We build control cabinets and need a two-pole holder for 10 x 38 mm cylindrical fuses that fits on a DIN rail.
It will protect and isolate two-wire circuits. Electricians will change the fuses by hand with the load switched off.

1. Volume: 200,000 holders a year.
2. Rating: 690 V AC, 50 Hz, 32 A per pole and 6 kV impulse. Each fuse gives off up to 3 W and clears fault currents up to 100 kA.
3. Insulation: at least 5.5 mm through air and 7 mm along surfaces between poles, across the open contacts and to the rail.
4. Rail: EN 60715 TH 35-7.5, 35 mm over the lips, lips 1 mm thick. A push from below must not unhook the holder. One screwdriver must free it with no more than 25 N.
5. Room: two modules at 17.8 mm pitch and no more than 95 mm high. The front may stand 70 mm from the rail's face. The cabinet's cover has a window 46 mm high. The part that passes through it may be 45 mm high, and the shoulders must stay within 44 mm of the rail's face.
6. Wiring: from above and below, with 1.5 to 10 mm² wire or a comb bar with 13.5 mm pins at 17.8 mm pitch. Terminals are tightened to 1.5 Nm and tested at 2 Nm. Their screws must not fall out, and a wire must not be able to go in beside the clamp.
7. Fuse change: without tools and with the cabinet's cover on. Both poles open together with no more than 30 N. The holder must stay open by itself and let fingers take hold of the fuse.
8. Safety: IP20 when wired. A 12 mm test finger must reach no live metal at any stage of opening, whichever end is fed.

# The design

**Where the cartridge lies**

Three things fix the outline: the 17.8 mm module, the 45 mm nose and the rail. I measure depth from the rail's face and height from the underside. The holder is 35.6 mm wide and 84 mm high, and its front stands 60 mm from the rail.

The cartridge can lie front to back or upright. Front to back, 38 mm fits, but the front cap's conductor must run back past the cartridge, and a live cap sits just behind the opening. Upright, each cap is beside its own terminal, so I choose that. The axis is 33 mm from the rail and the cartridge spans heights 16.8 to 54.8 mm.

A straight drawer would have to bring the cartridge's back, 27.85 mm from the rail, past the front at 60 mm. That is a 32 mm stroke. Only 45.5 mm lies between the front and the chamber's rear wall, so about 13 mm of guide would remain, and both jaws would let go at once. A tilting carrier needs only a pivot. I put it low in the nose, 49 mm from the rail and 23.5 mm up.

The upper cap then leaves its jaw forwards. At the jaw's lower edge, 26.3 mm above the pivot, it has about 3.6 mm to go, which is about 8 degrees. The lower cap lifts out at about 14 degrees, so the two peaks of force are separate. At 60 degrees a post in the housing meets the carrier's bulkhead. The cartridge is then about 9 mm clear of both jaws.

**Two poles from one set of tools**

One wide housing would need its own deep tool and an inner wall. Two single poles share nearly everything, so I make 400,000 like poles a year. The left base differs only by three pegs, which press into the right pole's cover. Two acetal clips snap in from the back. One brass pin joins the carriers and another joins the rail catches.

Each housing is a deep base and a flat cover, injection moulded in flame-retardant PA6-GF30 and drawn across the pole. The rail recess, the hook and the nose all lie in the side outline, so they need no slides. The openings in the front, ends and back do, such as the screw wells, wire mouths and clip slots. Side walls are 1.1 mm, end walls 1.3 mm and draft 0.5 degrees. The cover lies on a ledge inside a skirt and is welded ultrasonically. Beside each terminal there is also a shut mouth.

**Carrying 32 A into a round cap**

The contacts are stamped from 0.8 mm CuCr1Zr, silver plated. The narrowest part of the tail is where it slants across to the terminal: 7.66 x 0.8 = 6.1 mm², or 5.2 A/mm². The terminal tongue has 4.2 mm², and 3.4 mm² across its grip grooves, but there the wire lies against it and shares the current.

Each jaw is 9.9 mm wide for a 10.3 mm cap. A copper leaf 17.5 mm long, bent 0.2 mm, gives 3 x 125,000 x 0.22 x 0.2 / 17.5³ ≈ 3 N. Warm copper would lose some of that, so a 0.6 mm stainless spring clamps over the leaves. I estimate 8 N in all, still to be tested. The upper jaw flares forwards. The lower one has lead-in tabs on top, because its cap arrives from above.

**Clamping the wire within metal**

A wire clamped directly against plastic would loosen as the plastic creeps. In a rising cage the force closes through steel and copper only. The M4 screw presses on the fixed tongue and draws the cage forward, which squeezes the wire against the tongue's back. At 1.5 Nm the force is 1.5 / (0.2 x 0.004) ≈ 1.9 kN.

The cage is folded from 1 mm steel. One thickness would hold less than two turns of thread, so three laps are tapped together for 3.1 mm. The cage's floor, 8 mm long and 1 mm thick, bends under the wire. Over its 5.6 mm span the stress is about (1,900 x 5.6 / 8) / (8 x 1² / 6) ≈ 1,000 MPa, and DC01 yields below 300 MPa. The cage needs a thicker floor or a stronger, hardened steel, and neither is in the model yet. Loosened, it opens 5.5 mm. The 6.6 mm screw head cannot pass the 5.2 mm throat of its well. An apron on the cage covers the mouth behind it as it closes, so no wire can go in on the wrong side.

**Opening by one finger**

A fingertip reaches through a scoop in the hood and hooks behind the front plate. A sprung arm on each carrier holds it shut by lifting 1 mm over a bead. At 1.5 mm thick and 15 mm long its strain is 3 x 1.5 x 1 / (2 x 15²) = 1%, which this polyamide takes repeatedly. A smaller tongue clicks over the stop posts and holds the carrier open.

The hood's underside is an arc of 38.4 mm radius about the pivot. It covers the cartridge's end for about the first 25 degrees and leaves it about 1 mm of end play. A fin on the carrier bars the finger from the upper cap while the cap is between the housing's cheeks. Once outside, there is room to pinch the cap from behind and from the front, beside the fin.

**Holding a rail without rattle**

A fixed hook reaches 2.6 mm down behind the upper lip, in a slot of 1.15 mm. Below, an acetal catch slides 2.8 mm. A square nose would leave play, so its holding face slopes 15 degrees and wedges on the lip 1 mm before the catch reaches its stop.

A moulded spring arm would creep under this constant load, so I use a coil spring of 0.5 mm stainless wire. With 10 turns at 3.3 mm mean diameter its rate is about 1.5 N/mm. It gives 4.5 N at the stop and 9 N fully drawn. An ear on each cover stands 0.35 mm under the lower lip, so an upward push cannot lift the hook off.

**Putting it together**

1. Run each screw into its cage, pass the contact's tongue through and push on the jaw spring.
2. Put a cartridge in the carrier and set both terminal groups on its caps. The cartridge lines them up.
3. Lay this group in the base, then the catch and its spring, and weld the cover on.
4. Press the two link pins into the left pole, push the right pole onto pins and pegs, and snap in the clips.

The fuses are bought.

**Check against the brief**

The fuses for 690 V (point 2), a stronger cage and the screw's PZ2 taper (both point 6) are not yet in the model that follows, and they hold up its release.

1. Volume: the processes suit 200,000 a year.
2. Rating: temperature rise, 6 kV impulse and the 100 kA fault are to be tested. With the cartridge chosen so far, 690 V is missed: 32 A gG ones of this size are usually rated for only 400 V. On a 690 V circuit such a cartridge could burst, so the fuses bought for it must be rated for 690 V and 100 kA and give off no more than 3 W each. Whether one is made for 32 A has to be asked of the fuse makers; a smaller one would lower the circuit's current. The cartridge puts out the arc, so there is no arc chute. The holder must not switch load.
3. Insulation: the open contacts meet 5.5 mm, with about 9 mm from the cartridge to each jaw. To the rail it is met too: even if the loose catch spring counts as live, it is 9.1 mm away. Between poles, the jaws and their springs come within about 3 mm in a straight line, with two 1.1 mm walls between them. That insulation depends on a sound weld and is to be tested. Surface paths are to be measured.
4. Rail: the fit is met, with 35.35 mm between hook slot and ears for the 35 mm rail and a 1.15 mm slot for its 1 mm lip, and an upward push is stopped after 0.35 mm. Release takes 2 x 9 = 18 N from the springs. Friction at the wedge adds to that and is to be tested. The tight hook slot shuts out deep rails with 1.5 mm lips.
5. Room: met at 35.6 mm wide for two modules, 84 mm high (limit 95) and 60 mm to the front (limit 70). The nose is 44.65 mm high at its root (limit 45), and the shoulders stand at 41.5 mm (limit 44).
6. Wiring: the comb bar fits, with 14.1 - 13.5 = 0.6 mm left beyond its pins. This sets the housing's height: at 82 mm the shaft would be only 13.1 mm deep, and the pins would bottom 0.4 mm before the bar seats. The screws are captive and the wrong side is shut. The tightening torque of 1.5 Nm is missed as drawn, and so is 2 Nm, because the cage's floor yields: it must be made thicker or of a stronger, hardened steel. Clamping from 1.5 to 10 mm², and 2 Nm, are then to be tested, with the cage's floor as the part to watch. The screw's cross recess has straight sides, so a tapered bit seats less well than in a standard one; it must get the PZ2 taper before release.
7. Fuse change: no tool is needed. Behind the front plate, everything that swings stays within 38.4 mm of the pivot and so below the nose's top. The plate's lower edge dips below the nose, but about 50 mm from the rail, in front of the cabinet's cover. I estimate 20 N for both poles, to be tested, as are the hold-open tongue and the grip on the cap.
8. Safety: the test finger is to be tried at every angle, from both feeds, and IP20 with wires fitted.

Three details go on the tool drawings and not into the model: the weld joint has a 0.3 mm bead, each leg of the jaw springs is set in by roughly another 0.5 mm, and the link pins are knurled.

design.py (build123d, millimetres) builds the pieces and their assembly, and ends with product, the parts list, where each made piece names the folder of its shop programs. Its other words: bodies: what moves as one, the first standing still; joins: how the copies of a body hold; joints: a tree, each at 0 in the pose drawn; after: joints that move first; holds_by: the pair that keeps a setting, or hand, or load; lifts_off: kept on by its weight, or free to be pulled out; flexible: thin and springy; stops: copies that meet at the end of a range; couples: gears, screws, belts and cables; followers: pushed along until they touch; springs: their two ends; order: each copy with the way it comes from, and how far; show: about six seconds of the product at work; stands: false if it is held, hung or bolted down; mounted: what a wall, door or bench holds; comes_out: pulls right out; bends: pressed aside as the other moves; limbs: a latch, tab or flap that bends as part of its piece; yearly: how many are made in a year; spec: the ratings, loads, sizes and flows of such a product; tools: tool points with their payload.

FILE: design.py
"""Two-pole DIN rail holder for 10 x 38 cylindrical fuses, 32 A, 690 V."""
from math import acos, asin, cos, degrees, radians, sin, tan

from build123d import *


# One pole: x from its middle, y from the rail's face (the front is -y), z from its underside.
POLE, HEIGHT, NOSE_HEIGHT = 17.8, 84, 44.5  # modular device, DIN 43880
SHOULDER, FRONT, BACK, HEEL = -41.5, -60, 5.5, -4.7
WALL, SIDE, RIB, SKIRT, DRAFT = 1.3, 1.1, 1.3, 0.6, 0.5
HALF, MID = POLE / 2, HEIGHT / 2
INNER, RIM_X = HALF - SIDE, 0.2 - HALF  # the cover stands proud of the base's rim, which leaves the seam between the poles
NOSE_LOW, NOSE_TOP = MID - NOSE_HEIGHT / 2, MID + NOSE_HEIGHT / 2
RECESS_DEPTH, RECESS_WIDTH, RECESS_FROM, BAND_Z, BAND_HEIGHT = 0.9, 9, 14, 17, 2.8
GRIP_Y, SCOOP_R, SCOOP_DEPTH, SCOOP_Y = -53.3, 17.5, 1.85, -55  # front edge of the hood over the nose, and its finger scoop
HOOD_TOP = NOSE_TOP + 0.15  # at the shoulder; draft

# Rail foot for EN 60715 TH 35-7.5
RAIL, RAIL_LIP = 35, 1
RAIL_LOW, RAIL_TOP, LIP_SLOT, HOOK_TIP = 24.25, 59.6, 1.15, 57
NOTCH_Y, NOTCH_Z, NOTCH_HEIGHT, BACK_TOP = 3, 64.6, 3, 67.4
HEEL_TOP, NOTCH_LOW, NOTCH_TOP = RAIL_LOW + 0.1, NOTCH_Z - NOTCH_HEIGHT / 2, NOTCH_Z + NOTCH_HEIGHT / 2

# Terminals, for wire to 10 mm2 or a pin comb bar; heights are those of the lower one
TERMINAL_X, TERMINAL_Z = -3.9, 10
WELL_D, WELL_THROAT, WELL_DEPTH = 6.6, 5.2, 3.4
MOUTH_WIDTH, MOUTH_LENGTH, MOUTH_Y, MOUTH_WALL = 6.8, 10, -20.6, 3.8
BLIND_X, BLIND_Y, BLIND_DEPTH = 4.4, -11, 4.7  # mouth of the neutral terminal, shut in a fused pole
HEAD_D, HEAD_HEIGHT, SLOT_WIDTH, SLOT_DEPTH, CROSS_SPAN, CROSS_DEPTH = 6.6, 2.6, 0.9, 0.8, 4.4, 1.8
THREAD, PITCH, SHANK = 4, 0.7, 10.1  # M4
CAGE_T, CAGE_R, CAGE_WIDTH, CAGE_LENGTH, LAP_GAP, LAP_SIZE = 1, 0.5, 7.6, 8, 0.05, 7
TAB_WIDTH, APRON_LENGTH, WIRE_GAP, TONGUE_GAP = 3.8, 7.9, 5.5, 0.2
CAGE_TRAVEL = WIRE_GAP - 0.15  # until the floor's rounded corners meet the tongue
TIP_Y = SHOULDER + WELL_DEPTH + 0.15 + HEAD_HEIGHT + SHANK
BAY_LOW, BAY_TOP = TERMINAL_Z - CAGE_LENGTH / 2 - 0.1, TERMINAL_Z + CAGE_LENGTH / 2 + 0.1  # a comb bar's 13.5 pins end short of the top

# Cartridge to IEC 60269-2, and the jaws that grip its caps
FUSE_D, FUSE_LENGTH, CAP_LENGTH, CAP_T = 10.3, 38, 10, 0.4
FUSE_Y, FUSE_Z = -33, 16.8
STRIP_T, STRIP_R, JAW_HEIGHT, JAW_BACK, JAW_SQUEEZE = 0.8, 0.8, 5.2, -15.1, 0.2
FLARE, FLARE_Y, FLARE_LENGTH, PILOT_D = 30, FUSE_Y - 2.2, 2.3, 2
LEAD_Y, LEAD_Z, LEAD_WIDTH, LEAD_RELIEF, RELIEF_Z = FUSE_Y + 0.7, 1, 3.6, 1, 0.3  # heights from the lower jaw's middle
TONGUE_WIDTH, RUN_Z, TOE_Z, TOE_END, TOE_ANGLE = 5.3, 15.9, 4.9, 2.8, 35
GROOVE_LENGTH, GROOVE_WIDTH, GROOVE_DEPTH, GROOVE_PITCH = 4, 0.8, 0.2, 5
SPRING_T, SPRING_R, SPRING_HEIGHT = 0.6, 2.4, 3.2
SPRING_DROP = (JAW_HEIGHT - SPRING_HEIGHT) / 2  # it lies on the jaw's seats, under the lead-in tabs
JAW_Z = {-1: FUSE_Z + 3.1, 1: FUSE_Z + FUSE_LENGTH - 2.4}  # by end: -1 lower, 1 upper; at the caps' ends, so that they let go early
LEAF_X = FUSE_D / 2 - JAW_SQUEEZE + STRIP_T / 2
NECK = LEAF_X - STRIP_T / 2 - STRIP_R
TAIL_LEFT = TERMINAL_X - TONGUE_WIDTH / 2
TAIL_RIGHT = TAIL_LEFT + 2 * NECK
SEAT_Y, SEAT_FRONT, LEAF_PAD_Y, KEEPER_Y = JAW_BACK + SPRING_T + 0.05, -22.5, -28.2, JAW_BACK - STRIP_T - 0.2
CAGE_BACK = TIP_Y + STRIP_T + WIRE_GAP + CAGE_T

# Carrier
PIVOT_Y, PIVOT_Z, POST_D, POST_LENGTH, OPEN = -49, 23.5, 4, 5, 60
PLATE, GRIP_DEPTH = 1.4, 3.8
LINK_Y, LINK_Z, LINK_D, LINK_SLOT = -57.8, 45.2, 2.5, 4
LINK_LENGTH, LINK_CHAMFER, LINK_PRESS = 16, 0.3, 0.02  # the pin's knurl bites further
WIDE, SLEEVE, NARROW, WEB = INNER - 0.25, 6.7, 3.5, 0.7  # half widths
BULKHEAD_Y, STOP_R, SLEEVE_Z, SLEEVE_R = -40.2, 14, 25, 27.3
DECK_Z, CRADLE_TOP = 44.5, 46  # the upper cap stands free above them
GUIDE_R, FIN_R = 38.4, 37.8  # the guide leaves the cartridge 1 of end play
ARM_Y, ARM_T, ARM_ROOT, KNEE_Z = -16.7, 1.5, 41, 42.5  # detent arm
NUB_Z, NUB_HEIGHT, NUB_R, NUB_LEAD, BEAD_R = 26, 1.5, 0.6, 30, 1.5  # its nub holds by a flank of 45 degrees and lifts 1
STAY_Y, STAY_Z, STAY_T, STAY_R, STAY_LEAN = -55.3, 40.2, 1.2, 0.8, 15  # a tongue whose nose lifts 0.6 over the stop posts
PLATE_BACK, PLATE_HALF = FRONT + PLATE, HALF - 0.1
PLATE_OUTLINE = [(FRONT, NOSE_LOW, 0.6), (PLATE_BACK, NOSE_LOW), (PLATE_BACK, NOSE_TOP), (FRONT, NOSE_TOP, 1)]

# Rail catch, and what ties the poles together
CATCH_HALF, CATCH_LOW, WAIST_HALF, WAIST_LOW = 6.75, 16, 4.6, 12.7
CATCH_TRAVEL, CATCH_TIP, FLANGE_Y, LUG_Z, CATCH_ROOF = 2.8, 26.6, -7.55, 20.5, 29
WEDGE, WEDGE_RESERVE, TIE_Y, TIE_Z = 15, 1, -2.2, 14.3  # the nose takes up the play and wedges the rail's lip short of its stop
CATCH_STOP = CATCH_LOW - CATCH_TRAVEL - 0.2
COIL_D, COIL_WIRE, COIL_Y, COIL_Z = 3.8, 0.5, -11, 7.2
CLIP_GRIP, CLIP_LEG, CLIP_T, CLIP_HEIGHT, BARB = 2, 7.2, 0.9, 2.6, 0.7
CLIP_SEATS = [(NOTCH_Y, NOTCH_Z), (0, 34)]
PEG_D, PEG_LENGTH, PEG_PRESS, TOP_POST = 2, 4, 0.06, (-35.5, 65)


def polar(r, angle):
    """The (y, z) at r from the pivot, angle degrees behind the upright."""
    return PIVOT_Y + r * sin(radians(angle)), PIVOT_Z + r * cos(radians(angle))


def arc(r, start, end):
    """Outline points for an arc about the pivot."""
    return [polar(r, start), (*polar(r / cos(radians(end - start) / 2), (start + end) / 2), r), polar(r, end)]


def angle_at(r, y=None, z=None):
    """The angle at which that circle about the pivot reaches y, or z."""
    return degrees(asin((y - PIVOT_Y) / r) if z is None else acos((z - PIVOT_Z) / r))


def box(y0, y1, z0, z1):
    return [(y0, z0), (y1, z0), (y1, z1), (y0, z1)]


def at_end(end, z):
    """A height of the lower terminal, taken to that end."""
    return MID + end * (MID - z)


def toe_y(z):
    """The middle of the lower tongue's toe, which is bent forward out of the wire's way."""
    return TIP_Y + STRIP_T / 2 - (TOE_Z - z) * tan(radians(TOE_ANGLE))


def mirrored(points):
    return [(y, HEIGHT - z, *r) for y, z, *r in reversed(points)]


def profile(points):
    """A side outline through (y, z) or (y, z, corner radius); a corner that takes both its sides whole is a plain arc."""
    corners = [Vector(p[:2]) for p in points]
    with BuildSketch() as sketch:
        with BuildLine():
            ends = []
            for k, (corner, point) in enumerate(zip(corners, points)):
                a, b = ((corners[(k + way) % len(points)] - corner).normalized() for way in (-1, 1))
                leg = point[2] / tan(radians(a.get_angle(b)) / 2) if point[2:] else 0
                ends.append((corner + a * leg, corner + b * leg))
                if leg:
                    TangentArc(*ends[-1], tangent=-a)
            for (_, start), (end, _) in zip(ends, ends[1:] + ends[:1]):
                if (end - start).length > 1e-6:
                    Line(start, end)
        make_face()
    return sketch.sketch


def drafted(outline, x0, x1, angle=DRAFT):
    """A side outline, true at x0, drawn to x1 and narrowing by the draft."""
    plane = Plane.YZ.offset(x0)
    with BuildPart() as part:
        with BuildSketch(plane):
            add(profile(outline) if isinstance(outline, list) else outline)
        extrude(amount=x1 - x0)
        if angle:
            sides = [f for f in part.faces() if abs(f.normal_at().X) < 0.5]
            draft(sides, plane, angle if x1 > x0 else -angle)
    return part.part


def both_sides(outline, half, start=0):
    """The same, drawn both ways from the pole's middle."""
    return [drafted(outline, way * half, way * start) if start else drafted(outline, 0, way * half) for way in (1, -1)]


def disc(centre, r, length=0):
    """A circle, or an upright oblong of that length."""
    with BuildSketch() as sketch:
        with Locations(centre):
            SlotOverall(length, 2 * r, rotation=90) if length else Circle(r)
    return sketch.sketch


def strip(path, thickness, radius):
    """The section of a strip bent along a middle line."""
    with BuildSketch() as sketch:
        with BuildLine():
            FilletPolyline(path, radius=radius + thickness / 2)
        trace(line_width=thickness)
    return sketch.sketch


# ---- Housing: a deep base, and a cover let into its left side and welded on a ledge

CHEEK_Y = PLATE_BACK + 0.05  # the carrier's plate shuts on this edge
OUTLINE = [
    (SHOULDER, 0, 0.6), (HEEL - 0.9, 0), (HEEL, 2.3), (HEEL, HEEL_TOP, 1), (0, HEEL_TOP),
    (0, RAIL_TOP), (LIP_SLOT, RAIL_TOP), (LIP_SLOT + 0.05, RAIL_TOP - 1.4), (3.2, HOOK_TIP), (BACK, HOOK_TIP),
    (BACK, NOTCH_LOW), (NOTCH_Y, NOTCH_LOW), (NOTCH_Y, NOTCH_TOP), (BACK, NOTCH_TOP), (BACK, BACK_TOP),
    (0, HEIGHT), (SHOULDER, HEIGHT, 0.9), (SHOULDER, HOOD_TOP), (CHEEK_Y, NOSE_TOP),
    (CHEEK_Y, LINK_Z + 3.4), (LINK_Y + 2.6, LINK_Z + 3.4, 1.6),  # notch for the carrier's link boss
    (LINK_Y + 2.6, LINK_Z - 3.2, 1.6), (CHEEK_Y, LINK_Z - 4.9),
    *arc(PIVOT_Y - CHEEK_Y, -90, -angle_at(PIVOT_Y - CHEEK_Y, z=NOSE_LOW)),  # room for the plate to swing
    (SHOULDER, NOSE_LOW)]
HOOD = [(CHEEK_Y, MID), (2 * SHOULDER - CHEEK_Y, MID), (2 * SHOULDER - CHEEK_Y, 2 * HOOD_TOP - NOSE_TOP), (CHEEK_Y, NOSE_TOP)]
PAD_BACK, SHOULDER_BACK, WELL_BACK = MOUTH_Y + MOUTH_LENGTH / 2 + WALL, SHOULDER + RECESS_DEPTH + 1, SHOULDER + WELL_DEPTH
END_WALL = [  # with a ramp behind the tongue's toe, which takes the screwdriver's push
    (SHOULDER_BACK, BAY_TOP + 0.5), (WELL_BACK, BAY_TOP + 0.5), (WELL_BACK, WALL), *[(toe_y(z) + 0.65, z) for z in (WALL, MOUTH_WALL)],
    (PAD_BACK, MOUTH_WALL), (PAD_BACK, WALL)]
KEEPER_Z, OVER_R = JAW_Z[1] + JAW_HEIGHT / 2 + 0.2, GUIDE_R + RIB
GUIDE = [  # the hood's underside holds the cartridge down and covers it until both caps are free; it runs on as the upper jaw's keeper
    *arc(OVER_R, angle_at(OVER_R, SHOULDER_BACK), angle_at(OVER_R, z=KEEPER_Z + RIB)), (KEEPER_Y, KEEPER_Z + RIB), (KEEPER_Y, KEEPER_Z),
    *arc(GUIDE_R, angle_at(GUIDE_R, z=KEEPER_Z), angle_at(GUIDE_R, GRIP_Y))]
NOSE_GAP = [(GRIP_Y, NOSE_TOP + 1), (FRONT, NOSE_TOP + 1), (FRONT, NOSE_LOW - 1), (PIVOT_Y + 2.9, NOSE_LOW - 1), (PIVOT_Y + 2.9, NOSE_LOW + SKIRT)]
CATCH_GAP = [(HEEL + 1.6, CATCH_STOP), (HEEL + 1.6, HEEL_TOP), (HEEL - WALL, HEEL_TOP)]
ROOM = [
    *END_WALL, (HEEL - 1.8, WALL), (HEEL - WALL, 2.6), (HEEL - WALL, CATCH_STOP), *CATCH_GAP, (HEEL - WALL, HEEL_TOP + WALL), (-WALL, HEEL_TOP + WALL),
    (-WALL, RAIL_TOP + WALL), (NOTCH_Y - WALL, RAIL_TOP + WALL), (NOTCH_Y - WALL, BACK_TOP), (BACK - 1.4, BACK_TOP),
    (-0.9, HEIGHT - WALL), *mirrored(END_WALL), *GUIDE, *NOSE_GAP, (PIVOT_Y + 3.6, NOSE_LOW + WALL), (SHOULDER_BACK, NOSE_LOW + WALL)]
LEDGE_Y = SHOULDER_BACK - 0.5
END_LEDGE = [(LEDGE_Y, BAY_TOP + 0.8), (SHOULDER + SKIRT, BAY_TOP + 0.8), (SHOULDER + SKIRT, SKIRT)]
REBATE = [  # the cover lies on all the walls, inside a skirt
    *END_LEDGE, (HEEL - WALL, SKIRT), (HEEL - SKIRT, 2.4), (HEEL - SKIRT, CATCH_STOP), *CATCH_GAP, (HEEL - WALL, HEEL_TOP + SKIRT), (-SKIRT, HEEL_TOP + SKIRT),
    (-SKIRT, RAIL_TOP + SKIRT), (NOTCH_Y - SKIRT, RAIL_TOP + SKIRT), (NOTCH_Y - SKIRT, NOTCH_TOP + SKIRT), (BACK - SKIRT, NOTCH_TOP + SKIRT), (BACK - SKIRT, BACK_TOP),
    (-0.4, HEIGHT - SKIRT), *mirrored(END_LEDGE), (LEDGE_Y, NOSE_TOP - SKIRT), (GRIP_Y, NOSE_TOP - SKIRT), *NOSE_GAP, (LEDGE_Y, NOSE_LOW + SKIRT)]
STOP_ANGLE = angle_at(STOP_R, BULKHEAD_Y - POST_D / 2)  # where the stop post meets the open carrier's bulkhead
STOP_POST = polar(STOP_R, STOP_ANGLE - OPEN)
POSTS = [(PIVOT_Y, PIVOT_Z), STOP_POST]
PEGS = [*POSTS, TOP_POST]


def side_features(way):
    """Ribs and posts that stand alike on the base (way 1) and the cover (-1), as drafted solids."""
    seats = [(box(SEAT_FRONT, SEAT_Y - 0.8 + 1.2 * way, z, z + RIB), NECK + 0.15)
             for z in (JAW_Z[-1] + JAW_HEIGHT / 2 + 0.1, JAW_Z[1] - JAW_HEIGHT / 2 - 0.1 - RIB)]
    sink, under = 0.6 * (way > 0), (BAY_TOP + RIB - 0.2 * way, JAW_Z[-1] - JAW_HEIGHT / 2 - 0.1)
    tail = KEEPER_Y + 0.2 - sink, SEAT_Y - 0.1 + sink
    pads = [(outline, NECK + 0.1) for outline in (  # on the tails' edges, and under the lower leaves
        box(*tail, *under), box(*tail, KEEPER_Z + 0.05, KEEPER_Z + RIB - 0.05), box(LEAF_PAD_Y, LEAF_PAD_Y + RIB, *under))]
    coil = [(box(COIL_Y - RIB / 2, COIL_Y + RIB / 2, COIL_Z - way * 0.3, LUG_Z - CATCH_TRAVEL - 0.5), COIL_D / 2 + 0.2)]
    ledges = [(box(y - CLIP_LEG, y - WALL + way * 0.3, z - RIB / 2, z + RIB / 2), HALF - CLIP_GRIP) for y, z in CLIP_SEATS]
    posts = [(disc(centre, POST_D / 2), INNER - POST_LENGTH) for centre in (POSTS if way > 0 else PEGS)]
    return [drafted(outline, way * INNER, way * top) for outline, top in seats + pads + coil + ledges + posts]


def base_ribs():
    """Partitions and seats inside the base: (outline, x of the top)."""
    seat, back, bay_wall, slot = SEAT_Y, SEAT_Y + RIB, BAY_TOP + RIB, TIP_Y + STRIP_T + 0.1
    bay = [  # the cage's shaft with its boxed stop, its runners, and the floor of the shut mouth
        (box(SHOULDER + 1.5, TIP_Y - 0.1, BAY_TOP, bay_wall), -INNER),
        (box(TIP_Y - 1, TIP_Y + 2, BAY_TOP + 0.05, bay_wall - 0.05), TAIL_RIGHT + 0.1),
        ([(slot, BAY_TOP), (CAGE_BACK, BAY_TOP), (CAGE_BACK, BAY_LOW), (seat + 0.5, BAY_LOW), (seat + 0.5, BAY_LOW + RIB),
          (CAGE_BACK + RIB, BAY_LOW + RIB), (CAGE_BACK + RIB, BAY_TOP), (seat + 0.5, BAY_TOP), (seat + 0.5, bay_wall),
          (slot, bay_wall, STRIP_R)], -INNER),
        (box(SHOULDER + 2.5, TIP_Y - 0.3, BAY_LOW - RIB, BAY_LOW), TERMINAL_X + CAGE_WIDTH / 2 - CAGE_T),
        *[(box(y, y + RIB, z, BAY_TOP + 0.5), TERMINAL_X + CAGE_WIDTH / 2 + 0.15)
          for y, z in ((-32, BAY_LOW - 0.5), (-28.5, BAY_LOW - 0.5), (-24, MOUTH_WALL - 0.4), (-21, MOUTH_WALL - 0.4))],
        ([(CAGE_BACK + 0.5, 0.8), (HEEL - 1.2, 0.8), (HEEL - 0.5, 2.8), (HEEL - 0.5, BLIND_DEPTH + 1.6),
          (CAGE_BACK + 0.5, BLIND_DEPTH + 1.6)], BLIND_X - MOUTH_WIDTH / 2 - 0.8)]
    floor, roof, bead_y = CATCH_ROOF + RIB, at_end(1, BAY_LOW), ARM_Y + 0.1 + BEAD_R
    bead_z = NUB_Z + ARM_Y + NUB_HEIGHT - bead_y + BEAD_R * 2**0.5  # on the nub's holding flank
    return bay + [(mirrored(outline), x) for outline, x in bay] + [
        # rear wall of the fuse chamber, with the catch's compartment behind it
        ([(seat, COIL_Z - RIB), (HEEL - 0.8, COIL_Z - RIB), (HEEL - 0.8, COIL_Z), (back, COIL_Z), (back, CATCH_ROOF),
          (-0.8, CATCH_ROOF), (-0.8, floor), (back, floor), (back, roof), (seat, roof)], -INNER),
        (disc((bead_y, bead_z), BEAD_R), -NARROW),  # the detent's bead
        # guides of the catch; the lower one ends its travel
        (box(FLANGE_Y - 0.1 - RIB, FLANGE_Y - 0.1, COIL_Z - 0.5, LUG_Z - CATCH_TRAVEL), -3),
        (box(FLANGE_Y - 0.1 - RIB, FLANGE_Y - 0.1, LUG_Z + 2, CATCH_ROOF + 0.5), -INNER)]


def front_openings(reach=1):
    """Screw wells and the recesses beside the nose, a T below and a cross above, carried on outward by reach."""
    with BuildPart() as part:
        with BuildSketch(Plane.XZ.offset(-SHOULDER - RECESS_DEPTH)):
            for end, to in ((-1, BAND_Z), (1, NOSE_LOW + 1)):
                with Locations((0, at_end(end, BAND_Z))):
                    Rectangle(POLE + 1, BAND_HEIGHT)
                with Locations((0, at_end(end, (RECESS_FROM + to) / 2))):
                    Rectangle(RECESS_WIDTH, to - RECESS_FROM)
        extrude(amount=RECESS_DEPTH + reach)
        add(drafted(HOOD, RIM_X, HALF), mode=Mode.SUBTRACT)  # the upper recess ends on the hood
        for end in (-1, 1):
            with Locations(Plane.XZ.offset(-SHOULDER) * Pos(TERMINAL_X, at_end(end, TERMINAL_Z))):
                Cone(WELL_THROAT / 2, WELL_D / 2, WELL_DEPTH, align=(Align.CENTER, Align.CENTER, Align.MAX))
                Cylinder(WELL_D / 2, reach, align=(Align.CENTER, Align.CENTER, Align.MIN))
                Cylinder(WELL_THROAT / 2, WELL_DEPTH + 0.3, align=(Align.CENTER, Align.CENTER, Align.MAX))
    return part.part


def mouths(end, reach=1):
    """The wire mouth and the shut mouth at one end, with their chamfers."""
    face, edge, throat = Plane.XY.offset(at_end(end, 0)), MOUTH_Y - MOUTH_LENGTH / 2, TIP_Y + STRIP_T - 0.1
    lip = [(edge, 1), (throat, 2.2), (throat + 0.05, BAY_LOW), (edge, BAY_LOW)]  # leads the wire behind the tongue
    with BuildPart() as part:
        for x, y, depth in ((TERMINAL_X, MOUTH_Y, MOUTH_WALL + 0.3), (BLIND_X, BLIND_Y, BLIND_DEPTH)):
            for inset, amount, taper in ((0, end * reach, 0), (0, -end * 0.5, 45), (0.5, -end * depth, 1)):
                with BuildSketch(face):
                    with Locations((x, y)):
                        Rectangle(MOUTH_WIDTH - 2 * inset, MOUTH_LENGTH - 2 * inset)
                extrude(amount=amount, taper=taper)
        add(drafted(lip if end < 0 else mirrored(lip), -HALF, HALF, 0), mode=Mode.SUBTRACT)
    return part.part


def clip_slots(reach=1):
    """Slots in the back; a pole clip's leg bears on the outer edge."""
    width = CLIP_T + BARB + 0.3
    with BuildPart() as part:
        for y, z in CLIP_SEATS:
            with BuildSketch(Plane.XZ.offset(WALL + 0.4 - y)):
                with Locations((0, z)), GridLocations(POLE - 2 * CLIP_GRIP - width, 0, 2, 1):
                    Rectangle(width, CLIP_HEIGHT + 0.2)
            extrude(amount=-WALL - 0.4 - reach)
    return part.part


def envelope():
    return drafted(OUTLINE, RIM_X, HALF)


def scoop():
    with BuildPart() as part:
        with Locations((0, SCOOP_Y, NOSE_TOP - SCOOP_DEPTH + SCOOP_R)):
            Sphere(SCOOP_R, rotation=(0, 90, 0))
        add(drafted(box(GRIP_Y - 0.3, SHOULDER - 1, NOSE_TOP - GRIP_DEPTH, NOSE_TOP + 0.5), RIM_X, INNER - 0.05, 0), mode=Mode.INTERSECT)
    return part.part


def make_base():
    with BuildPart() as part:
        add(envelope())
        add([drafted(ROOM, RIM_X, INNER), drafted(REBATE, RIM_X, -INNER)], mode=Mode.SUBTRACT)
        add([drafted(outline, INNER, top) for outline, top in base_ribs()] + side_features(1))
        add([front_openings(), scoop(), mouths(-1), mouths(1), clip_slots()], mode=Mode.SUBTRACT)
        add([drafted(disc(centre, POST_D / 2 - SIDE), 0, INNER, 0) for centre in POSTS], mode=Mode.SUBTRACT)
    return part.part


def make_left_base():  # with pegs for the right pole's cover
    with BuildPart() as part:
        add(make_base())
        with BuildSketch(Plane.YZ.offset(HALF)):
            with Locations(*PEGS):
                Circle(PEG_D / 2)
        extrude(amount=PEG_LENGTH)
        chamfer(part.edges().group_by(Axis.X)[-1], 0.3)
    return part.part


def sockets(reach=1):
    """Blind holes in the cover's posts, whose flats grip the pegs."""
    with BuildPart() as part:
        with BuildSketch(Plane.YZ.offset(POST_LENGTH - HALF)):
            with Locations(*PEGS):
                RegularPolygon((PEG_D - PEG_PRESS) / 2, 6, major_radius=False)
        extrude(amount=-POST_LENGTH - reach)
    return part.part


def make_cover():
    ear = [(HEEL - 1, CATCH_LOW), (HEEL, CATCH_LOW), (LIP_SLOT, RAIL_LOW - 2.5), (LIP_SLOT, RAIL_LOW - 0.3), (LIP_SLOT - 0.4, RAIL_LOW), (HEEL - 1, RAIL_LOW)]
    laps = [box(*span, WALL + 0.02, WALL + SIDE) for span in ((WELL_BACK + 0.05, TIP_Y - 1.8), (PAD_BACK + 0.05, HEEL - 2.2))]
    with BuildSketch() as plate:
        add(profile(REBATE))
        add(profile(OUTLINE), mode=Mode.INTERSECT)
        add(profile(box(HEEL, 0, 0, HEEL_TOP + 0.3)), mode=Mode.SUBTRACT)
        add(profile(ear))  # fixed shoulder under the rail's lower lip, so that a push from below can't lift the hook off
    with BuildPart() as part:
        add(drafted(plate.sketch, -INNER, -HALF))
        add(side_features(-1))
        add([drafted(lap, -INNER, 3 - INNER) for lap in laps + [mirrored(lap) for lap in laps]])  # behind the end walls, they lengthen the creepage
        add(sockets(), mode=Mode.SUBTRACT)
    return part.part


# ---- Carrier: a front plate, on a hidden frame with the cartridge's sleeve

def carrier_top_openings(reach=1):
    """Finger pocket and the cartridge's bore, carried on upward by reach."""
    bore, top, floor = FUSE_D / 2 + 0.15, NOSE_TOP + reach, NOSE_TOP - GRIP_DEPTH
    with BuildPart() as part:
        add(drafted([(PLATE_BACK + 0.2, floor), (GRIP_Y + 2.5, floor), (GRIP_Y + 3, top), (PLATE_BACK, top), (PLATE_BACK, NOSE_TOP)], -WIDE - 0.1, WIDE + 0.1, 0))
        with Locations((0, FUSE_Y, FUSE_Z)):
            Cone(bore, bore + (top - FUSE_Z) * tan(radians(DRAFT)), top - FUSE_Z, align=(Align.CENTER, Align.CENTER, Align.MIN))
    return part.part


def make_carrier():
    eye, wall, rail = PIVOT_Z - NOSE_LOW, BULKHEAD_Y + WALL, FUSE_Y + 6.8
    floor, lip, inside = NOSE_LOW + 1.9, NOSE_TOP - GRIP_DEPTH, PLATE_BACK + 0.1
    frame = [(PLATE_BACK - 0.3, NOSE_LOW + 0.05), (PIVOT_Y, NOSE_LOW + 0.05), (PIVOT_Y + 2.6, floor), (wall, floor), (wall, DECK_Z),
             (inside, DECK_Z), (inside, lip - WALL), (GRIP_Y + 2, lip - WALL), (GRIP_Y + 2, lip + 0.2), (PLATE_BACK - 0.3, lip + 0.2)]
    pocket = [(PLATE_BACK + 0.05, NOSE_LOW + WALL), (PIVOT_Y, NOSE_LOW + WALL), (PIVOT_Y + 2, floor + WALL),
              (BULKHEAD_Y, floor + WALL, 0.6), (BULKHEAD_Y, DECK_Z - WALL, 0.6), (PLATE_BACK + 0.05, DECK_Z - WALL)]
    fin = [(PLATE_BACK - 0.2, DECK_Z - 0.5), (FUSE_Y - 5, DECK_Z - 0.5), *arc(FIN_R, angle_at(FIN_R, FUSE_Y - 5), angle_at(FIN_R, GRIP_Y)), (PLATE_BACK - 0.2, lip - 0.5)]
    cradle = [(FUSE_Y - 6.4, FUSE_Z - SIDE, 0.8), (rail, FUSE_Z - SIDE, 0.8), (rail, CRADLE_TOP), (FUSE_Y - 6.4, CRADLE_TOP)]
    sleeve = [(wall - 0.5, SLEEVE_Z), (rail + 0.1, SLEEVE_Z), *arc(SLEEVE_R, angle_at(SLEEVE_R, rail + 0.1), angle_at(SLEEVE_R, z=DECK_Z - 0.1)), (wall - 0.5, DECK_Z - 0.1)]
    boss = [(FRONT + 0.5, LINK_Z - 5.1), (LINK_Y + 2.4, LINK_Z - 3.05, 1.4), (LINK_Y + 2.4, LINK_Z + 3.2, 1.4), (FRONT + 0.5, LINK_Z + 3.2)]
    front, tip = ARM_Y - ARM_T, NUB_Z - (NUB_HEIGHT + 0.2) / tan(radians(NUB_LEAD))
    arm = [(rail - 0.5, CRADLE_TOP - 0.2), (rail - 0.5, CRADLE_TOP - 0.2 - ARM_T), (front, KNEE_Z - 1, 0.8), (front, tip), (ARM_Y - 0.2, tip),
           (ARM_Y + NUB_HEIGHT, NUB_Z, NUB_R), (ARM_Y, NUB_Z + NUB_HEIGHT), (ARM_Y, KNEE_Z, 1.5)]
    y, z = (post + (POST_D / 2 + STAY_R) * way(radians(-STAY_LEAN)) for post, way in zip(polar(STOP_R, STOP_ANGLE), (sin, cos)))
    stay = [(PLATE_BACK - 0.2, STAY_Z), (y - STAY_R, STAY_Z, 0.6), (y - STAY_R, z - STAY_R, STAY_R), (y + STAY_R, z - STAY_R, STAY_R),
            (y + STAY_R, STAY_Z + STAY_T, STAY_T), (PLATE_BACK - 0.2, STAY_Z + STAY_T)]
    with BuildPart() as part:
        add(both_sides(frame, WIDE))
        add(both_sides(pocket, WIDE, WEB), mode=Mode.SUBTRACT)
        add(drafted(box(STAY_Y, BULKHEAD_Y - 0.5, STAY_Z - 4, DECK_Z - WALL - 0.3), -WALL, WALL, 0), mode=Mode.SUBTRACT)
        add(both_sides(stay, WIDE - 0.1))  # free in that window of the web, it holds the carrier open
        add(both_sides(disc((PIVOT_Y, PIVOT_Z), eye), WIDE) + both_sides(cradle, NARROW) + both_sides(sleeve, SLEEVE))
        add(both_sides(fin, WEB))  # between the cheeks it bars a finger from the cap; out of them it leaves room to pinch it
        add(both_sides(arm, NARROW - 0.1))  # shield over the upper jaw when open, and under it the detent arm
        add(both_sides([(rail - 0.5, 34), (front + 0.5, KNEE_Z - 0.5), (rail - 0.5, CRADLE_TOP - 1)], WEB))  # the shield's gusset
        add(drafted(PLATE_OUTLINE, -PLATE_HALF, PLATE_HALF, 0))
        add(both_sides(boss, PLATE_HALF))  # flush with the housing's sides
        add(carrier_top_openings(), mode=Mode.SUBTRACT)
        add(drafted(disc((PIVOT_Y, PIVOT_Z), POST_D / 2 + 0.15), -HALF, HALF, 0), mode=Mode.SUBTRACT)
        add(link_holes((LINK_Y, LINK_Z)), mode=Mode.SUBTRACT)
        for way in (1, -1):  # their oblong mouths
            add(drafted(disc((LINK_Y, LINK_Z), LINK_D / 2 + 0.05, LINK_SLOT), way * HALF, way * (HALF - 2.5), 0), mode=Mode.SUBTRACT)
    return part.part


def link_holes(centre):
    """Blind holes for a link pin, from both sides."""
    return [drafted(disc(centre, (LINK_D - LINK_PRESS) / 2), way * HALF, way * (HALF - LINK_LENGTH / 2 - 0.3), 0) for way in (1, -1)]


def make_link_pin():
    with BuildPart() as part:
        Cylinder(LINK_D / 2, LINK_LENGTH)
        chamfer(part.edges().filter_by(GeomType.CIRCLE), LINK_CHAMFER)
    return part.part


# ---- Contacts and terminals

JAW_ROOT, LEAD_LENGTH = [(0, JAW_BACK - STRIP_T / 2), (LEAF_X, JAW_BACK - STRIP_T / 2)], JAW_HEIGHT / 2 - LEAD_Z
JAW_PATH = {1: [*JAW_ROOT, (LEAF_X, FLARE_Y), (LEAF_X + FLARE_LENGTH * sin(radians(FLARE)), FLARE_Y - FLARE_LENGTH * cos(radians(FLARE)))],
            -1: [*JAW_ROOT, (LEAF_X, LEAD_Y - (LEAD_WIDTH + LEAD_RELIEF) / 2)]}
LEAD_PATH = [(LEAF_X, 0), (LEAF_X, LEAD_Z), (LEAF_X + LEAD_LENGTH * sin(radians(FLARE)), LEAD_Z + LEAD_LENGTH * cos(radians(FLARE)))]
SPRING_PATH = [(0, JAW_BACK + SPRING_T / 2), (LEAF_X + 1.3, JAW_BACK + SPRING_T / 2), (LEAF_X + 0.5, FUSE_Y + 0.5), (LEAF_X + 1.2, FUSE_Y - 1.7)]
CAGE_SIDE, FLOOR_Y = (CAGE_WIDTH - CAGE_T) / 2, CAGE_BACK - TIP_Y - CAGE_T / 2
LAPS = [-TONGUE_GAP - CAGE_T / 2 - k * (CAGE_T + LAP_GAP) for k in range(3)]  # three layers, closed tight and tapped as one
CAGE_PATH = [(CAGE_SIDE - 0.8, LAPS[0]), (-CAGE_SIDE, LAPS[0]), (-CAGE_SIDE, FLOOR_Y), (CAGE_SIDE, FLOOR_Y), (CAGE_SIDE, LAPS[1]), (-CAGE_WIDTH / 2, LAPS[1])]
TAB_Z = -CAGE_LENGTH / 2 - 0.2  # where the two tabs begin to bend
APRON_Z = TAB_Z - CAGE_R - CAGE_T / 2
APRON_PATH = [(FLOOR_Y, 0), (FLOOR_Y, APRON_Z), (FLOOR_Y + APRON_LENGTH - CAGE_T / 2, APRON_Z)]


def u_shape(half):
    return [(-x, y) for x, y in reversed(half[1:])] + half[1:]


def tail_path(end):
    """The middle line of a contact's tail as (y, z), from the middle of its jaw to the tip of its tongue."""
    run, toe, tip = (at_end(end, z) - JAW_Z[end] for z in (RUN_Z, TOE_Z, TOE_END))
    return [(JAW_ROOT[0][1], 0), (JAW_ROOT[0][1], run), (toe_y(TOE_Z), run), (toe_y(TOE_Z), toe), (toe_y(TOE_END), tip)]


TAIL_SHIFT = JAW_BACK - 2.2, TIP_Y + 2.2  # between these y the tail moves over to the terminal


def make_contact(end):  # of hard strip, whose leaves the jaw spring presses on the cap
    shoulder = at_end(end, BAY_TOP + 0.1) - JAW_Z[end]
    with BuildPart() as part:
        with BuildSketch(Plane.YZ):
            add(strip(tail_path(end), STRIP_T, STRIP_R))
        extrude(amount=HALF, both=True)
        with BuildSketch():
            Polygon((NECK, 0), (-NECK, 0), (-NECK, TAIL_SHIFT[0]), (TAIL_LEFT, TAIL_SHIFT[1]), (TAIL_LEFT, FUSE_Y), (TAIL_RIGHT, FUSE_Y),
                    (TAIL_RIGHT, TAIL_SHIFT[1]), (NECK, TAIL_SHIFT[0]), align=None)
        extrude(amount=MID, both=True, mode=Mode.INTERSECT)
        with BuildSketch(Plane.XY.offset(shoulder)):  # the tongue that lies in the cage
            with Locations((TAIL_LEFT + TONGUE_WIDTH + HALF, TIP_Y)):
                Rectangle(POLE, 4)
        extrude(amount=end * MID, mode=Mode.SUBTRACT)
        with BuildSketch():
            add(strip(u_shape(JAW_PATH[end]), STRIP_T, STRIP_R))
        extrude(amount=JAW_HEIGHT / 2, both=True)
        with BuildSketch(Plane.XZ):  # the die's pilot hole
            Circle(PILOT_D / 2)
        extrude(amount=2 - JAW_BACK, mode=Mode.SUBTRACT)
        with BuildSketch(Plane.XZ.offset(-TIP_Y - STRIP_T)):  # coined grooves that grip the wire
            with Locations((TERMINAL_X, at_end(end, TERMINAL_Z) - JAW_Z[end])), GridLocations(0, GROOVE_PITCH, 1, 2):
                Rectangle(GROOVE_LENGTH, GROOVE_WIDTH)
        extrude(amount=GROOVE_DEPTH, mode=Mode.SUBTRACT)
        if end < 0:  # the lower cap comes in from above, over two lead-in tabs
            with Locations((0, LEAD_Y, RELIEF_Z + JAW_HEIGHT / 2)):
                Box(POLE, LEAD_WIDTH + 2 * LEAD_RELIEF, JAW_HEIGHT, mode=Mode.SUBTRACT)
            with BuildSketch(Plane.XZ.offset(-LEAD_Y)):
                add(strip(LEAD_PATH, STRIP_T, STRIP_R))
                mirror(about=Plane.YZ)
            extrude(amount=LEAD_WIDTH / 2, both=True)
    return part.part


def make_upper_contact():
    return make_contact(1)


def make_lower_contact():
    return make_contact(-1)


def make_jaw_spring():
    with BuildPart() as part:
        with BuildSketch():
            add(strip(u_shape(SPRING_PATH), SPRING_T, SPRING_R))
        extrude(amount=SPRING_HEIGHT / 2, both=True)
    return part.part


def make_cage():  # about the screw's tip
    with BuildPart() as part:
        with BuildSketch():
            add(strip(CAGE_PATH, CAGE_T, CAGE_R))
        extrude(amount=CAGE_LENGTH / 2, both=True)
        with BuildSketch(Plane.YZ):  # the apron shuts the mouth behind the cage
            add(strip(APRON_PATH, CAGE_T, CAGE_R))
        extrude(amount=TAB_WIDTH / 2, both=True)
        with BuildSketch(Plane.YZ):  # a tab of the inner lap folds over the outer one and locks the seam
            with BuildLine():
                Line((LAPS[0], 0), (LAPS[0], TAB_Z))
                TangentArc((LAPS[0], TAB_Z), (LAPS[2], TAB_Z), tangent=(0, -1))
                Line((LAPS[2], TAB_Z), (LAPS[2], 0))
            trace(line_width=CAGE_T)
        extrude(amount=TAB_WIDTH / 2, both=True)
        with Locations((0, LAPS[2], 0)):
            Box(LAP_SIZE, CAGE_T, LAP_SIZE)
        with BuildSketch(Plane.XZ):
            Circle(THREAD / 2)
        extrude(amount=SHANK, mode=Mode.SUBTRACT)
    return part.part


WING, CROSS_CORE = SLOT_WIDTH / 2, 1.1
CROSS = [(s * x, s * y) for s in (1, -1) for x, y in (
    (CROSS_SPAN / 2, -WING), (CROSS_SPAN / 2, WING), (CROSS_CORE, WING), (WING, CROSS_CORE),
    (WING, CROSS_SPAN / 2), (-WING, CROSS_SPAN / 2), (-WING, CROSS_CORE), (-CROSS_CORE, WING))]


def make_screw():
    top = SHANK + HEAD_HEIGHT
    with BuildPart() as part:
        with BuildSketch(Plane.XZ):
            add(profile([(0, 0), (THREAD / 2 - 0.45, 0), (THREAD / 2, 0.45), (THREAD / 2, SHANK, 0.2),
                         (HEAD_D / 2, SHANK, 0.3), (HEAD_D / 2, top, 0.4), (0, top)]))
        revolve(axis=Axis.Z)
        with BuildSketch(Plane.XY.offset(top)):  # a PZ2 recess tapers; straight here
            Polygon(*CROSS, align=None)
        extrude(amount=-CROSS_DEPTH, mode=Mode.SUBTRACT)
        with Locations((0, 0, top)):
            Box(HEAD_D + 1, SLOT_WIDTH, 2 * SLOT_DEPTH, mode=Mode.SUBTRACT)
    return part.part


# ---- Rail catch, pole clip and cartridge

def catch_openings(reach=1):
    """The eye for a screwdriver, and a pocket in the back."""
    with BuildPart() as part:
        for y, z, width, height in ((2, 4.4, 7, 2.8), (2.6, (CATCH_LOW + RAIL_LOW) / 2 - 0.2, 2 * CATCH_HALF - 3, 5)):
            with BuildSketch(Plane.XZ.offset(-y)):
                with Locations((0, z)):
                    RectangleRounded(width, height, 0.6)
            extrude(amount=y - BACK - reach)
    return part.part


def make_catch():
    face, rear, tab_front, tab_back = HEEL + 0.15, BACK - 0.1, 2.2, 4.4
    root, tip = (RAIL_LIP + (z - RAIL_TOP + RAIL - WEDGE_RESERVE) * tan(radians(WEDGE)) for z in (RAIL_LOW, CATCH_TIP))
    nose = [(face, CATCH_LOW), (rear, CATCH_LOW), (rear, RAIL_LOW - 0.3), (tip + 0.6, CATCH_TIP), (tip, CATCH_TIP), (root, RAIL_LOW), (face, RAIL_LOW)]
    tab = [(face, WAIST_LOW), (face, WAIST_LOW - WALL), (tab_front, WAIST_LOW - WALL), (tab_front, 0.6), (tab_back, 1.6), (tab_back, WAIST_LOW)]
    flange_back, flange_low, flange_top, lug_front = FLANGE_Y + WALL, COIL_Z + CATCH_TRAVEL + 0.3, CATCH_ROOF - 0.6, COIL_Y - COIL_D / 2
    slide = [(FLANGE_Y, flange_low), (flange_back, flange_low), (flange_back, CATCH_LOW), (face + 0.1, CATCH_LOW), (face + 0.1, RAIL_LOW),
             (flange_back, RAIL_LOW), (flange_back, flange_top), (FLANGE_Y, flange_top), (FLANGE_Y, LUG_Z + 1.7),
             (lug_front, LUG_Z + 1.7), (lug_front, LUG_Z), (FLANGE_Y, LUG_Z)]  # runs inside the housing
    with BuildPart() as part:
        add(both_sides(nose, CATCH_HALF) + both_sides(tab, CATCH_HALF) + both_sides(slide, WIDE))
        add(both_sides(box(tab_front + 0.1, tab_back - 0.1, WAIST_LOW - 0.5, CATCH_LOW + 0.5), WAIST_HALF))
        add(both_sides(box(face + 0.1, tab_front + 0.5, WAIST_LOW - 0.5, CATCH_LOW + 0.5), WEB))
        add(both_sides(box(flange_back + 0.3, 0.8, CATCH_LOW + WALL, RAIL_LOW - WALL), WIDE, WEB), mode=Mode.SUBTRACT)
        add(both_sides(box(face + 0.05, TIE_Y + 2.4, WAIST_LOW - 0.4, CATCH_LOW + 0.4), CATCH_HALF))  # boss for the pin that links both catches
        add([catch_openings(), *link_holes((TIE_Y, TIE_Z))], mode=Mode.SUBTRACT)
    return part.part


def make_catch_spring():
    with BuildPart() as part:
        with BuildSketch():
            Circle(COIL_D / 2)
            Circle(COIL_D / 2 - COIL_WIRE, mode=Mode.SUBTRACT)
        extrude(amount=LUG_Z - COIL_Z)
    return part.part


def make_pole_clip():
    outer, barb = CLIP_GRIP + CLIP_T, -CLIP_LEG - 0.2
    leg = [(CLIP_GRIP, 0), (CLIP_GRIP, barb), (CLIP_GRIP - BARB, barb), (CLIP_GRIP - BARB, barb - 0.4),
           (outer - 0.6, barb - 2.3), (outer, barb - 2.3), (outer, WALL, 0.8)]
    with BuildPart() as part:
        with BuildSketch():
            add(profile(leg + [(-x, *rest) for x, *rest in reversed(leg)]))
        extrude(amount=CLIP_HEIGHT / 2, both=True)
    return part.part


def make_fuse():
    with BuildPart() as part:
        Cylinder(FUSE_D / 2 - CAP_T, FUSE_LENGTH - 2 * CAP_T)
        fillet(part.edges().filter_by(GeomType.CIRCLE), 0.4)
    return part.part


def make_fuse_cap():  # about the cartridge's middle
    with BuildPart() as part:
        with Locations((0, 0, (FUSE_LENGTH - CAP_LENGTH) / 2)):
            Cylinder(FUSE_D / 2, CAP_LENGTH)
        fillet(part.edges().sort_by(Axis.Z)[-1], 0.4 + CAP_T)
        add(make_fuse(), mode=Mode.SUBTRACT)
    return part.part

POLES = [-HALF, HALF]
TERMINALS = [(x, end) for x in POLES for end in (1, -1)]  # terminals 1 to 4

if __name__ == "__main__":
    left_base, base, cover, carrier, catch, coil = make_left_base(), make_base(), make_cover(), make_carrier(), make_catch(), make_catch_spring()
    upper, lower, spring, cage, screw = make_upper_contact(), make_lower_contact(), make_jaw_spring(), make_cage(), make_screw()
    clip, pin, fuse, cap = make_pole_clip(), make_link_pin(), make_fuse(), make_fuse_cap()
    tips = [Pos(x + TERMINAL_X, TIP_Y, at_end(end, TERMINAL_Z)) for x, end in TERMINALS]
    assembly = Compound(children=[
        Pos(-HALF, 0, 0) * left_base,  # Left base-1
        Pos(HALF, 0, 0) * base,  # Base-1
        *[Pos(x, 0, 0) * cover for x in POLES],  # Cover
        *[Pos(x, 0, 0) * carrier for x in POLES],  # Carrier
        *[Pos(x, 0, JAW_Z[1]) * upper for x in POLES],  # Upper contact
        *[Pos(x, 0, JAW_Z[-1]) * lower for x in POLES],  # Lower contact
        *[Pos(x, 0, JAW_Z[end] - SPRING_DROP) * spring for x, end in TERMINALS],  # Jaw spring
        *[tip * Rot(0, 90 + 90 * end, 0) * cage for tip, (_, end) in zip(tips, TERMINALS)],  # Cage
        *[tip * Rot(90, 0, 0) * screw for tip in tips],  # Terminal screw
        *[Pos(x, 0, 0) * catch for x in POLES],  # Rail catch
        *[Pos(x, COIL_Y, COIL_Z) * coil for x in POLES],  # Catch spring
        *[Pos(0, y, z) * clip for y, z in CLIP_SEATS],  # Pole clip
        *[Pos(0, y, z) * Rot(0, 90, 0) * pin for y, z in ((LINK_Y, LINK_Z), (TIE_Y, TIE_Z))],  # Link pin
        *[Pos(x, FUSE_Y, FUSE_Z + FUSE_LENGTH / 2) * fuse for x in POLES],  # Fuse
        *[Pos(x, FUSE_Y, FUSE_Z + FUSE_LENGTH / 2) * Rot(0, 90 - 90 * end, 0) * cap for x, end in TERMINALS],  # Fuse cap
    ])

WHITE, HOUSING, CONDUCTOR, FUSE = "#eff1ee plastic", "PA6-GF30 V0", "copper CuCr1Zr", "cartridge fuse 10x38 gG 32 A"
PIVOT = {"at": [0, PIVOT_Y, PIVOT_Z], "axis": [1, 0, 0]}
LEFT = {"from": [-1, 0, 0], "travel": 25}
BASE = {1: "Left base-1", 2: "Base-1"}


def contact(n):
    return f"{'Upper' if n % 2 else 'Lower'} contact-{(n + 1) // 2}"


def cartridge(p):
    return [f"Fuse-{p}", f"Fuse cap-{2 * p - 1}", f"Fuse cap-{2 * p}"]


def terminal_steps(n, end):
    return [{"group": f"terminal {n}", "steps": [
        {"put": [f"Cage-{n}"]},
        {"put": [f"Terminal screw-{n}"], "from": [0, -1, 0], "travel": 10},
        {"put": [contact(n)], "path": [[0, 1.6, 0], [0, 0, -end * 20]]},
        {"put": [f"Jaw spring-{n}"], "from": [0, 1, 0], "travel": 25}]},
        {"put": [f"@terminal {n}"], "from": [0, 1, 0] if end > 0 else [0, 0, -1], "travel": 30}]


def pole_steps(p):
    return [{"put": [BASE[p]]},
            {"group": f"works {p}", "steps": [{"put": [f"Carrier-{p}"]}, {"put": cartridge(p), "from": [0, 0, 1], "travel": 50},
                                              *terminal_steps(2 * p - 1, 1), *terminal_steps(2 * p, -1)]},
            {"put": [f"@works {p}"], **LEFT},
            {"put": [f"Rail catch-{p}"], **LEFT}, {"put": [f"Catch spring-{p}"], **LEFT}, {"put": [f"Cover-{p}"], **LEFT}]


product = {
    "name": "Two-pole DIN rail fuse holder 10 x 38",
    "yearly": 200000,
    "pieces": {
        "Base": {"folder": "base", "material": HOUSING, "finish": WHITE},
        "Left base": {"folder": "left_base", "material": HOUSING, "finish": WHITE},
        "Cover": {"folder": "cover", "material": HOUSING, "finish": WHITE},
        "Carrier": {"folder": "carrier", "material": HOUSING, "finish": WHITE},
        "Upper contact": {"folder": "upper_contact", "material": CONDUCTOR, "finish": "silver", "flexible": True},
        "Lower contact": {"folder": "lower_contact", "material": CONDUCTOR, "finish": "silver", "flexible": True},
        "Jaw spring": {"folder": "jaw_spring", "material": "stainless spring steel 301", "finish": "stainless steel", "flexible": True},
        "Cage": {"folder": "cage", "material": "steel DC01", "finish": "zinc steel",
                 "threads": [{"male": False, "d": THREAD, "pitch": PITCH, "from": [0, LAPS[2] - CAGE_T / 2, 0], "to": [0, -TONGUE_GAP, 0]}]},
        "Terminal screw": {"folder": "terminal_screw", "material": "bolt steel 23MnB4", "finish": "zinc steel",
                           "threads": [{"male": True, "d": THREAD, "pitch": PITCH, "from": [0, 0, 0], "to": [0, 0, SHANK - 0.8]}]},
        "Rail catch": {"folder": "rail_catch", "material": "acetal (POM)", "finish": WHITE},
        "Catch spring": {"folder": "catch_spring", "material": "stainless steel 304", "finish": "stainless steel"},
        "Pole clip": {"folder": "pole_clip", "material": "acetal (POM)", "finish": WHITE, "flexible": True},
        "Link pin": {"folder": "link_pin", "material": "brass C260", "finish": "brass"},
        "Fuse": {"bought": FUSE, "material": "ceramic steatite", "finish": "white ceramic", "grams": 5},
        "Fuse cap": {"bought": FUSE, "material": "copper", "finish": "silver", "grams": 1.4}},
    "bodies": {
        "housing": [*BASE.values()],
        "carriers": ["Carrier-1", "Carrier-2", "Link pin-1"],
        **{f"fuse {p}": cartridge(p) for p in (1, 2)},
        "catches": ["Rail catch-1", "Rail catch-2", "Link pin-2"],
        **{f"{body} {n}": [f"{piece}-{n}"] for n in range(1, 5) for body, piece in (("screw", "Terminal screw"), ("cage", "Cage"))}},
    "joins": [
        *[[f"Cover-{p}", BASE[p], "weld"] for p in (1, 2)],  # ultrasonic, all along the ledge and on the partitions; drawn with the 0.3 bead melted flat
        *[[f"Link pin-{k}", f"{piece}-{p}", "press"] for k, piece in ((1, "Carrier"), (2, "Rail catch")) for p in (1, 2)],  # held by its knurl, which is drawn plain
        [BASE[1], "Cover-2", "press"],
        *[[f"Pole clip-{k}", side, "snap"] for k in (1, 2) for side in (BASE[1], "Cover-2")],  # the right leg also bears on the right base's rim
        *[[f"Jaw spring-{n}", contact(n), "clamp"] for n in range(1, 5)]],
    "joints": [
        {"name": "open", "type": "hinge", "on": "housing", "moves": "carriers", **PIVOT, "range": [0, OPEN],
         "holds_by": ["Carrier-1", BASE[1]]},  # each pole has this detent, and the jaws' friction holds too
        *[{"name": f"fuse {p}", "type": "slide", "on": "carriers", "moves": f"fuse {p}", "at": [x, FUSE_Y, FUSE_Z], "axis": [0, 0, 1],
           "range": [0, 46], "after": {"open": OPEN}, "comes_out": True, "lifts_off": True} for p, x in enumerate(POLES, 1)],
        {"name": "catch", "type": "slide", "on": "housing", "moves": "catches", "at": [0, FLANGE_Y, LUG_Z], "axis": [0, 0, -1], "range": [0, CATCH_TRAVEL]},
        *[joint for n, (x, end) in enumerate(TERMINALS, 1) for at in [[x + TERMINAL_X, TIP_Y, at_end(end, TERMINAL_Z)]] for joint in (
            {"name": f"screw {n}", "type": "hinge", "on": "housing", "moves": f"screw {n}", "at": at, "axis": [0, 1, 0], "range": [0, 360 * CAGE_TRAVEL / PITCH]},
            {"name": f"cage {n}", "type": "slide", "on": "housing", "moves": f"cage {n}", "at": at, "axis": [0, -1, 0], "range": [0, CAGE_TRAVEL]})]],
    "couples": [{"follows": f"cage {n}", "drive": f"screw {n}", "ratio": PITCH / 360, "between": [f"Cage-{n}", f"Terminal screw-{n}"]} for n in range(1, 5)],
    "stops": [
        {"joint": "open", "at": 0, "between": ["Carrier-1", "Cover-1"]},
        {"joint": "open", "at": OPEN, "between": ["Carrier-1", BASE[1]]},
        *[{"joint": f"fuse {p}", "at": 0, "between": [f"Fuse cap-{2 * p}", f"Carrier-{p}"]} for p in (1, 2)],
        *[{"joint": "catch", "at": at, "between": [f"Rail catch-{p}", BASE[p]]} for p in (1, 2) for at in (0, CATCH_TRAVEL)],
        *[{"joint": f"cage {n}", "at": at, "between": [f"Cage-{n}", other]} for n in range(1, 5) for at, other in ((0, BASE[(n + 1) // 2]), (CAGE_TRAVEL, contact(n)))]],
    "limbs": [limb for p, x in enumerate(POLES, 1) for limb in (
        {"name": f"detent {p}", "of": f"Carrier-{p}", "box": [[-NARROW, ARM_Y - ARM_T - 0.1, NUB_Z - 4], [NARROW, SEAT_Y, ARM_ROOT]],
         "at": [x, ARM_Y - ARM_T / 2, ARM_ROOT], "axis": [-1, 0, 0], "range": [0, 4.5]},
        {"name": f"stay {p}", "of": f"Carrier-{p}", "box": [[-WIDE, STAY_Y + 0.1, STAY_Z - 3.5], [WIDE, BULKHEAD_Y - 1, STAY_Z + 2]],
         "at": [x, STAY_Y + 0.1, STAY_Z + STAY_T / 2], "axis": [1, 0, 0], "range": [0, 3.5]})],
    "followers": [{"joint": f"{limb} {p}", "between": [f"{limb} {p}", BASE[p]], "toward": -1} for p in (1, 2) for limb in ("detent", "stay")],
    "bends": [[contact(n), f"Fuse cap-{n}"] for n in range(1, 5)],
    "springs": [{"copy": f"Catch spring-{p}", "from": ["housing", [x, COIL_Y, COIL_Z]], "to": ["catches", [x, COIL_Y, LUG_Z]]} for p, x in enumerate(POLES, 1)],
    "order": [
        *pole_steps(1),
        {"put": ["Link pin-1", "Link pin-2"], "from": [1, 0, 0], "travel": 12},
        {"group": "right pole", "steps": pole_steps(2)}, {"put": ["@right pole"], "from": [1, 0, 0], "travel": 12},
        {"put": ["Pole clip-1", "Pole clip-2"], "from": [0, 1, 0], "travel": 15}],
    "show": [
        {"move": {"open": OPEN}, "seconds": 1.2},
        {"move": {"fuse 1": 40, "fuse 2": 40}, "seconds": 1},
        {"move": {"fuse 1": 0, "fuse 2": 0}, "seconds": 1},
        {"move": {"open": 0}, "seconds": 1.2},
        {"move": {f"screw {n}": 1440 for n in range(1, 5)}, "seconds": 1.5},
        {"move": {"catch": CATCH_TRAVEL}, "seconds": 0.4},
        {"move": {"catch": 0}, "seconds": 0.3}],
    "stands": False,
    "mounted": [*BASE.values()],
    "spec": {
        "size": [2 * POLE, BACK - FRONT, HEIGHT],
        "volts": 690, "amps": 32, "hz": 50, "ka": 100, "bil_kv": 6,  # the holder's limits; the cartridge fitted may set lower ones
        "watts_lost": 7.5,  # 3 in each cartridge, the rest in jaws and tails
        "ip": 20,  # with the wires in
        "loads": [{"joint": "screw 1", "newton_metres": 1.5}],
        "mates": [mate for p, x in enumerate(POLES, 1) for mate in (
            [BASE[p], "DIN foot", [x, 0, MID], [0, 1, 0]],
            [BASE[p], "comb terminal", [x + TERMINAL_X, MOUTH_Y, HEIGHT], [0, 0, 1]],
            [f"Upper contact-{p}", "holder 10x38", [x, FUSE_Y, FUSE_Z + FUSE_LENGTH / 2], [0, 0, 1]])],
        "swap": {"pull": [0, -sin(radians(OPEN)), cos(radians(OPEN))], "grip": "Fuse-1", "release": "open", "live": False, "tools": False}}}
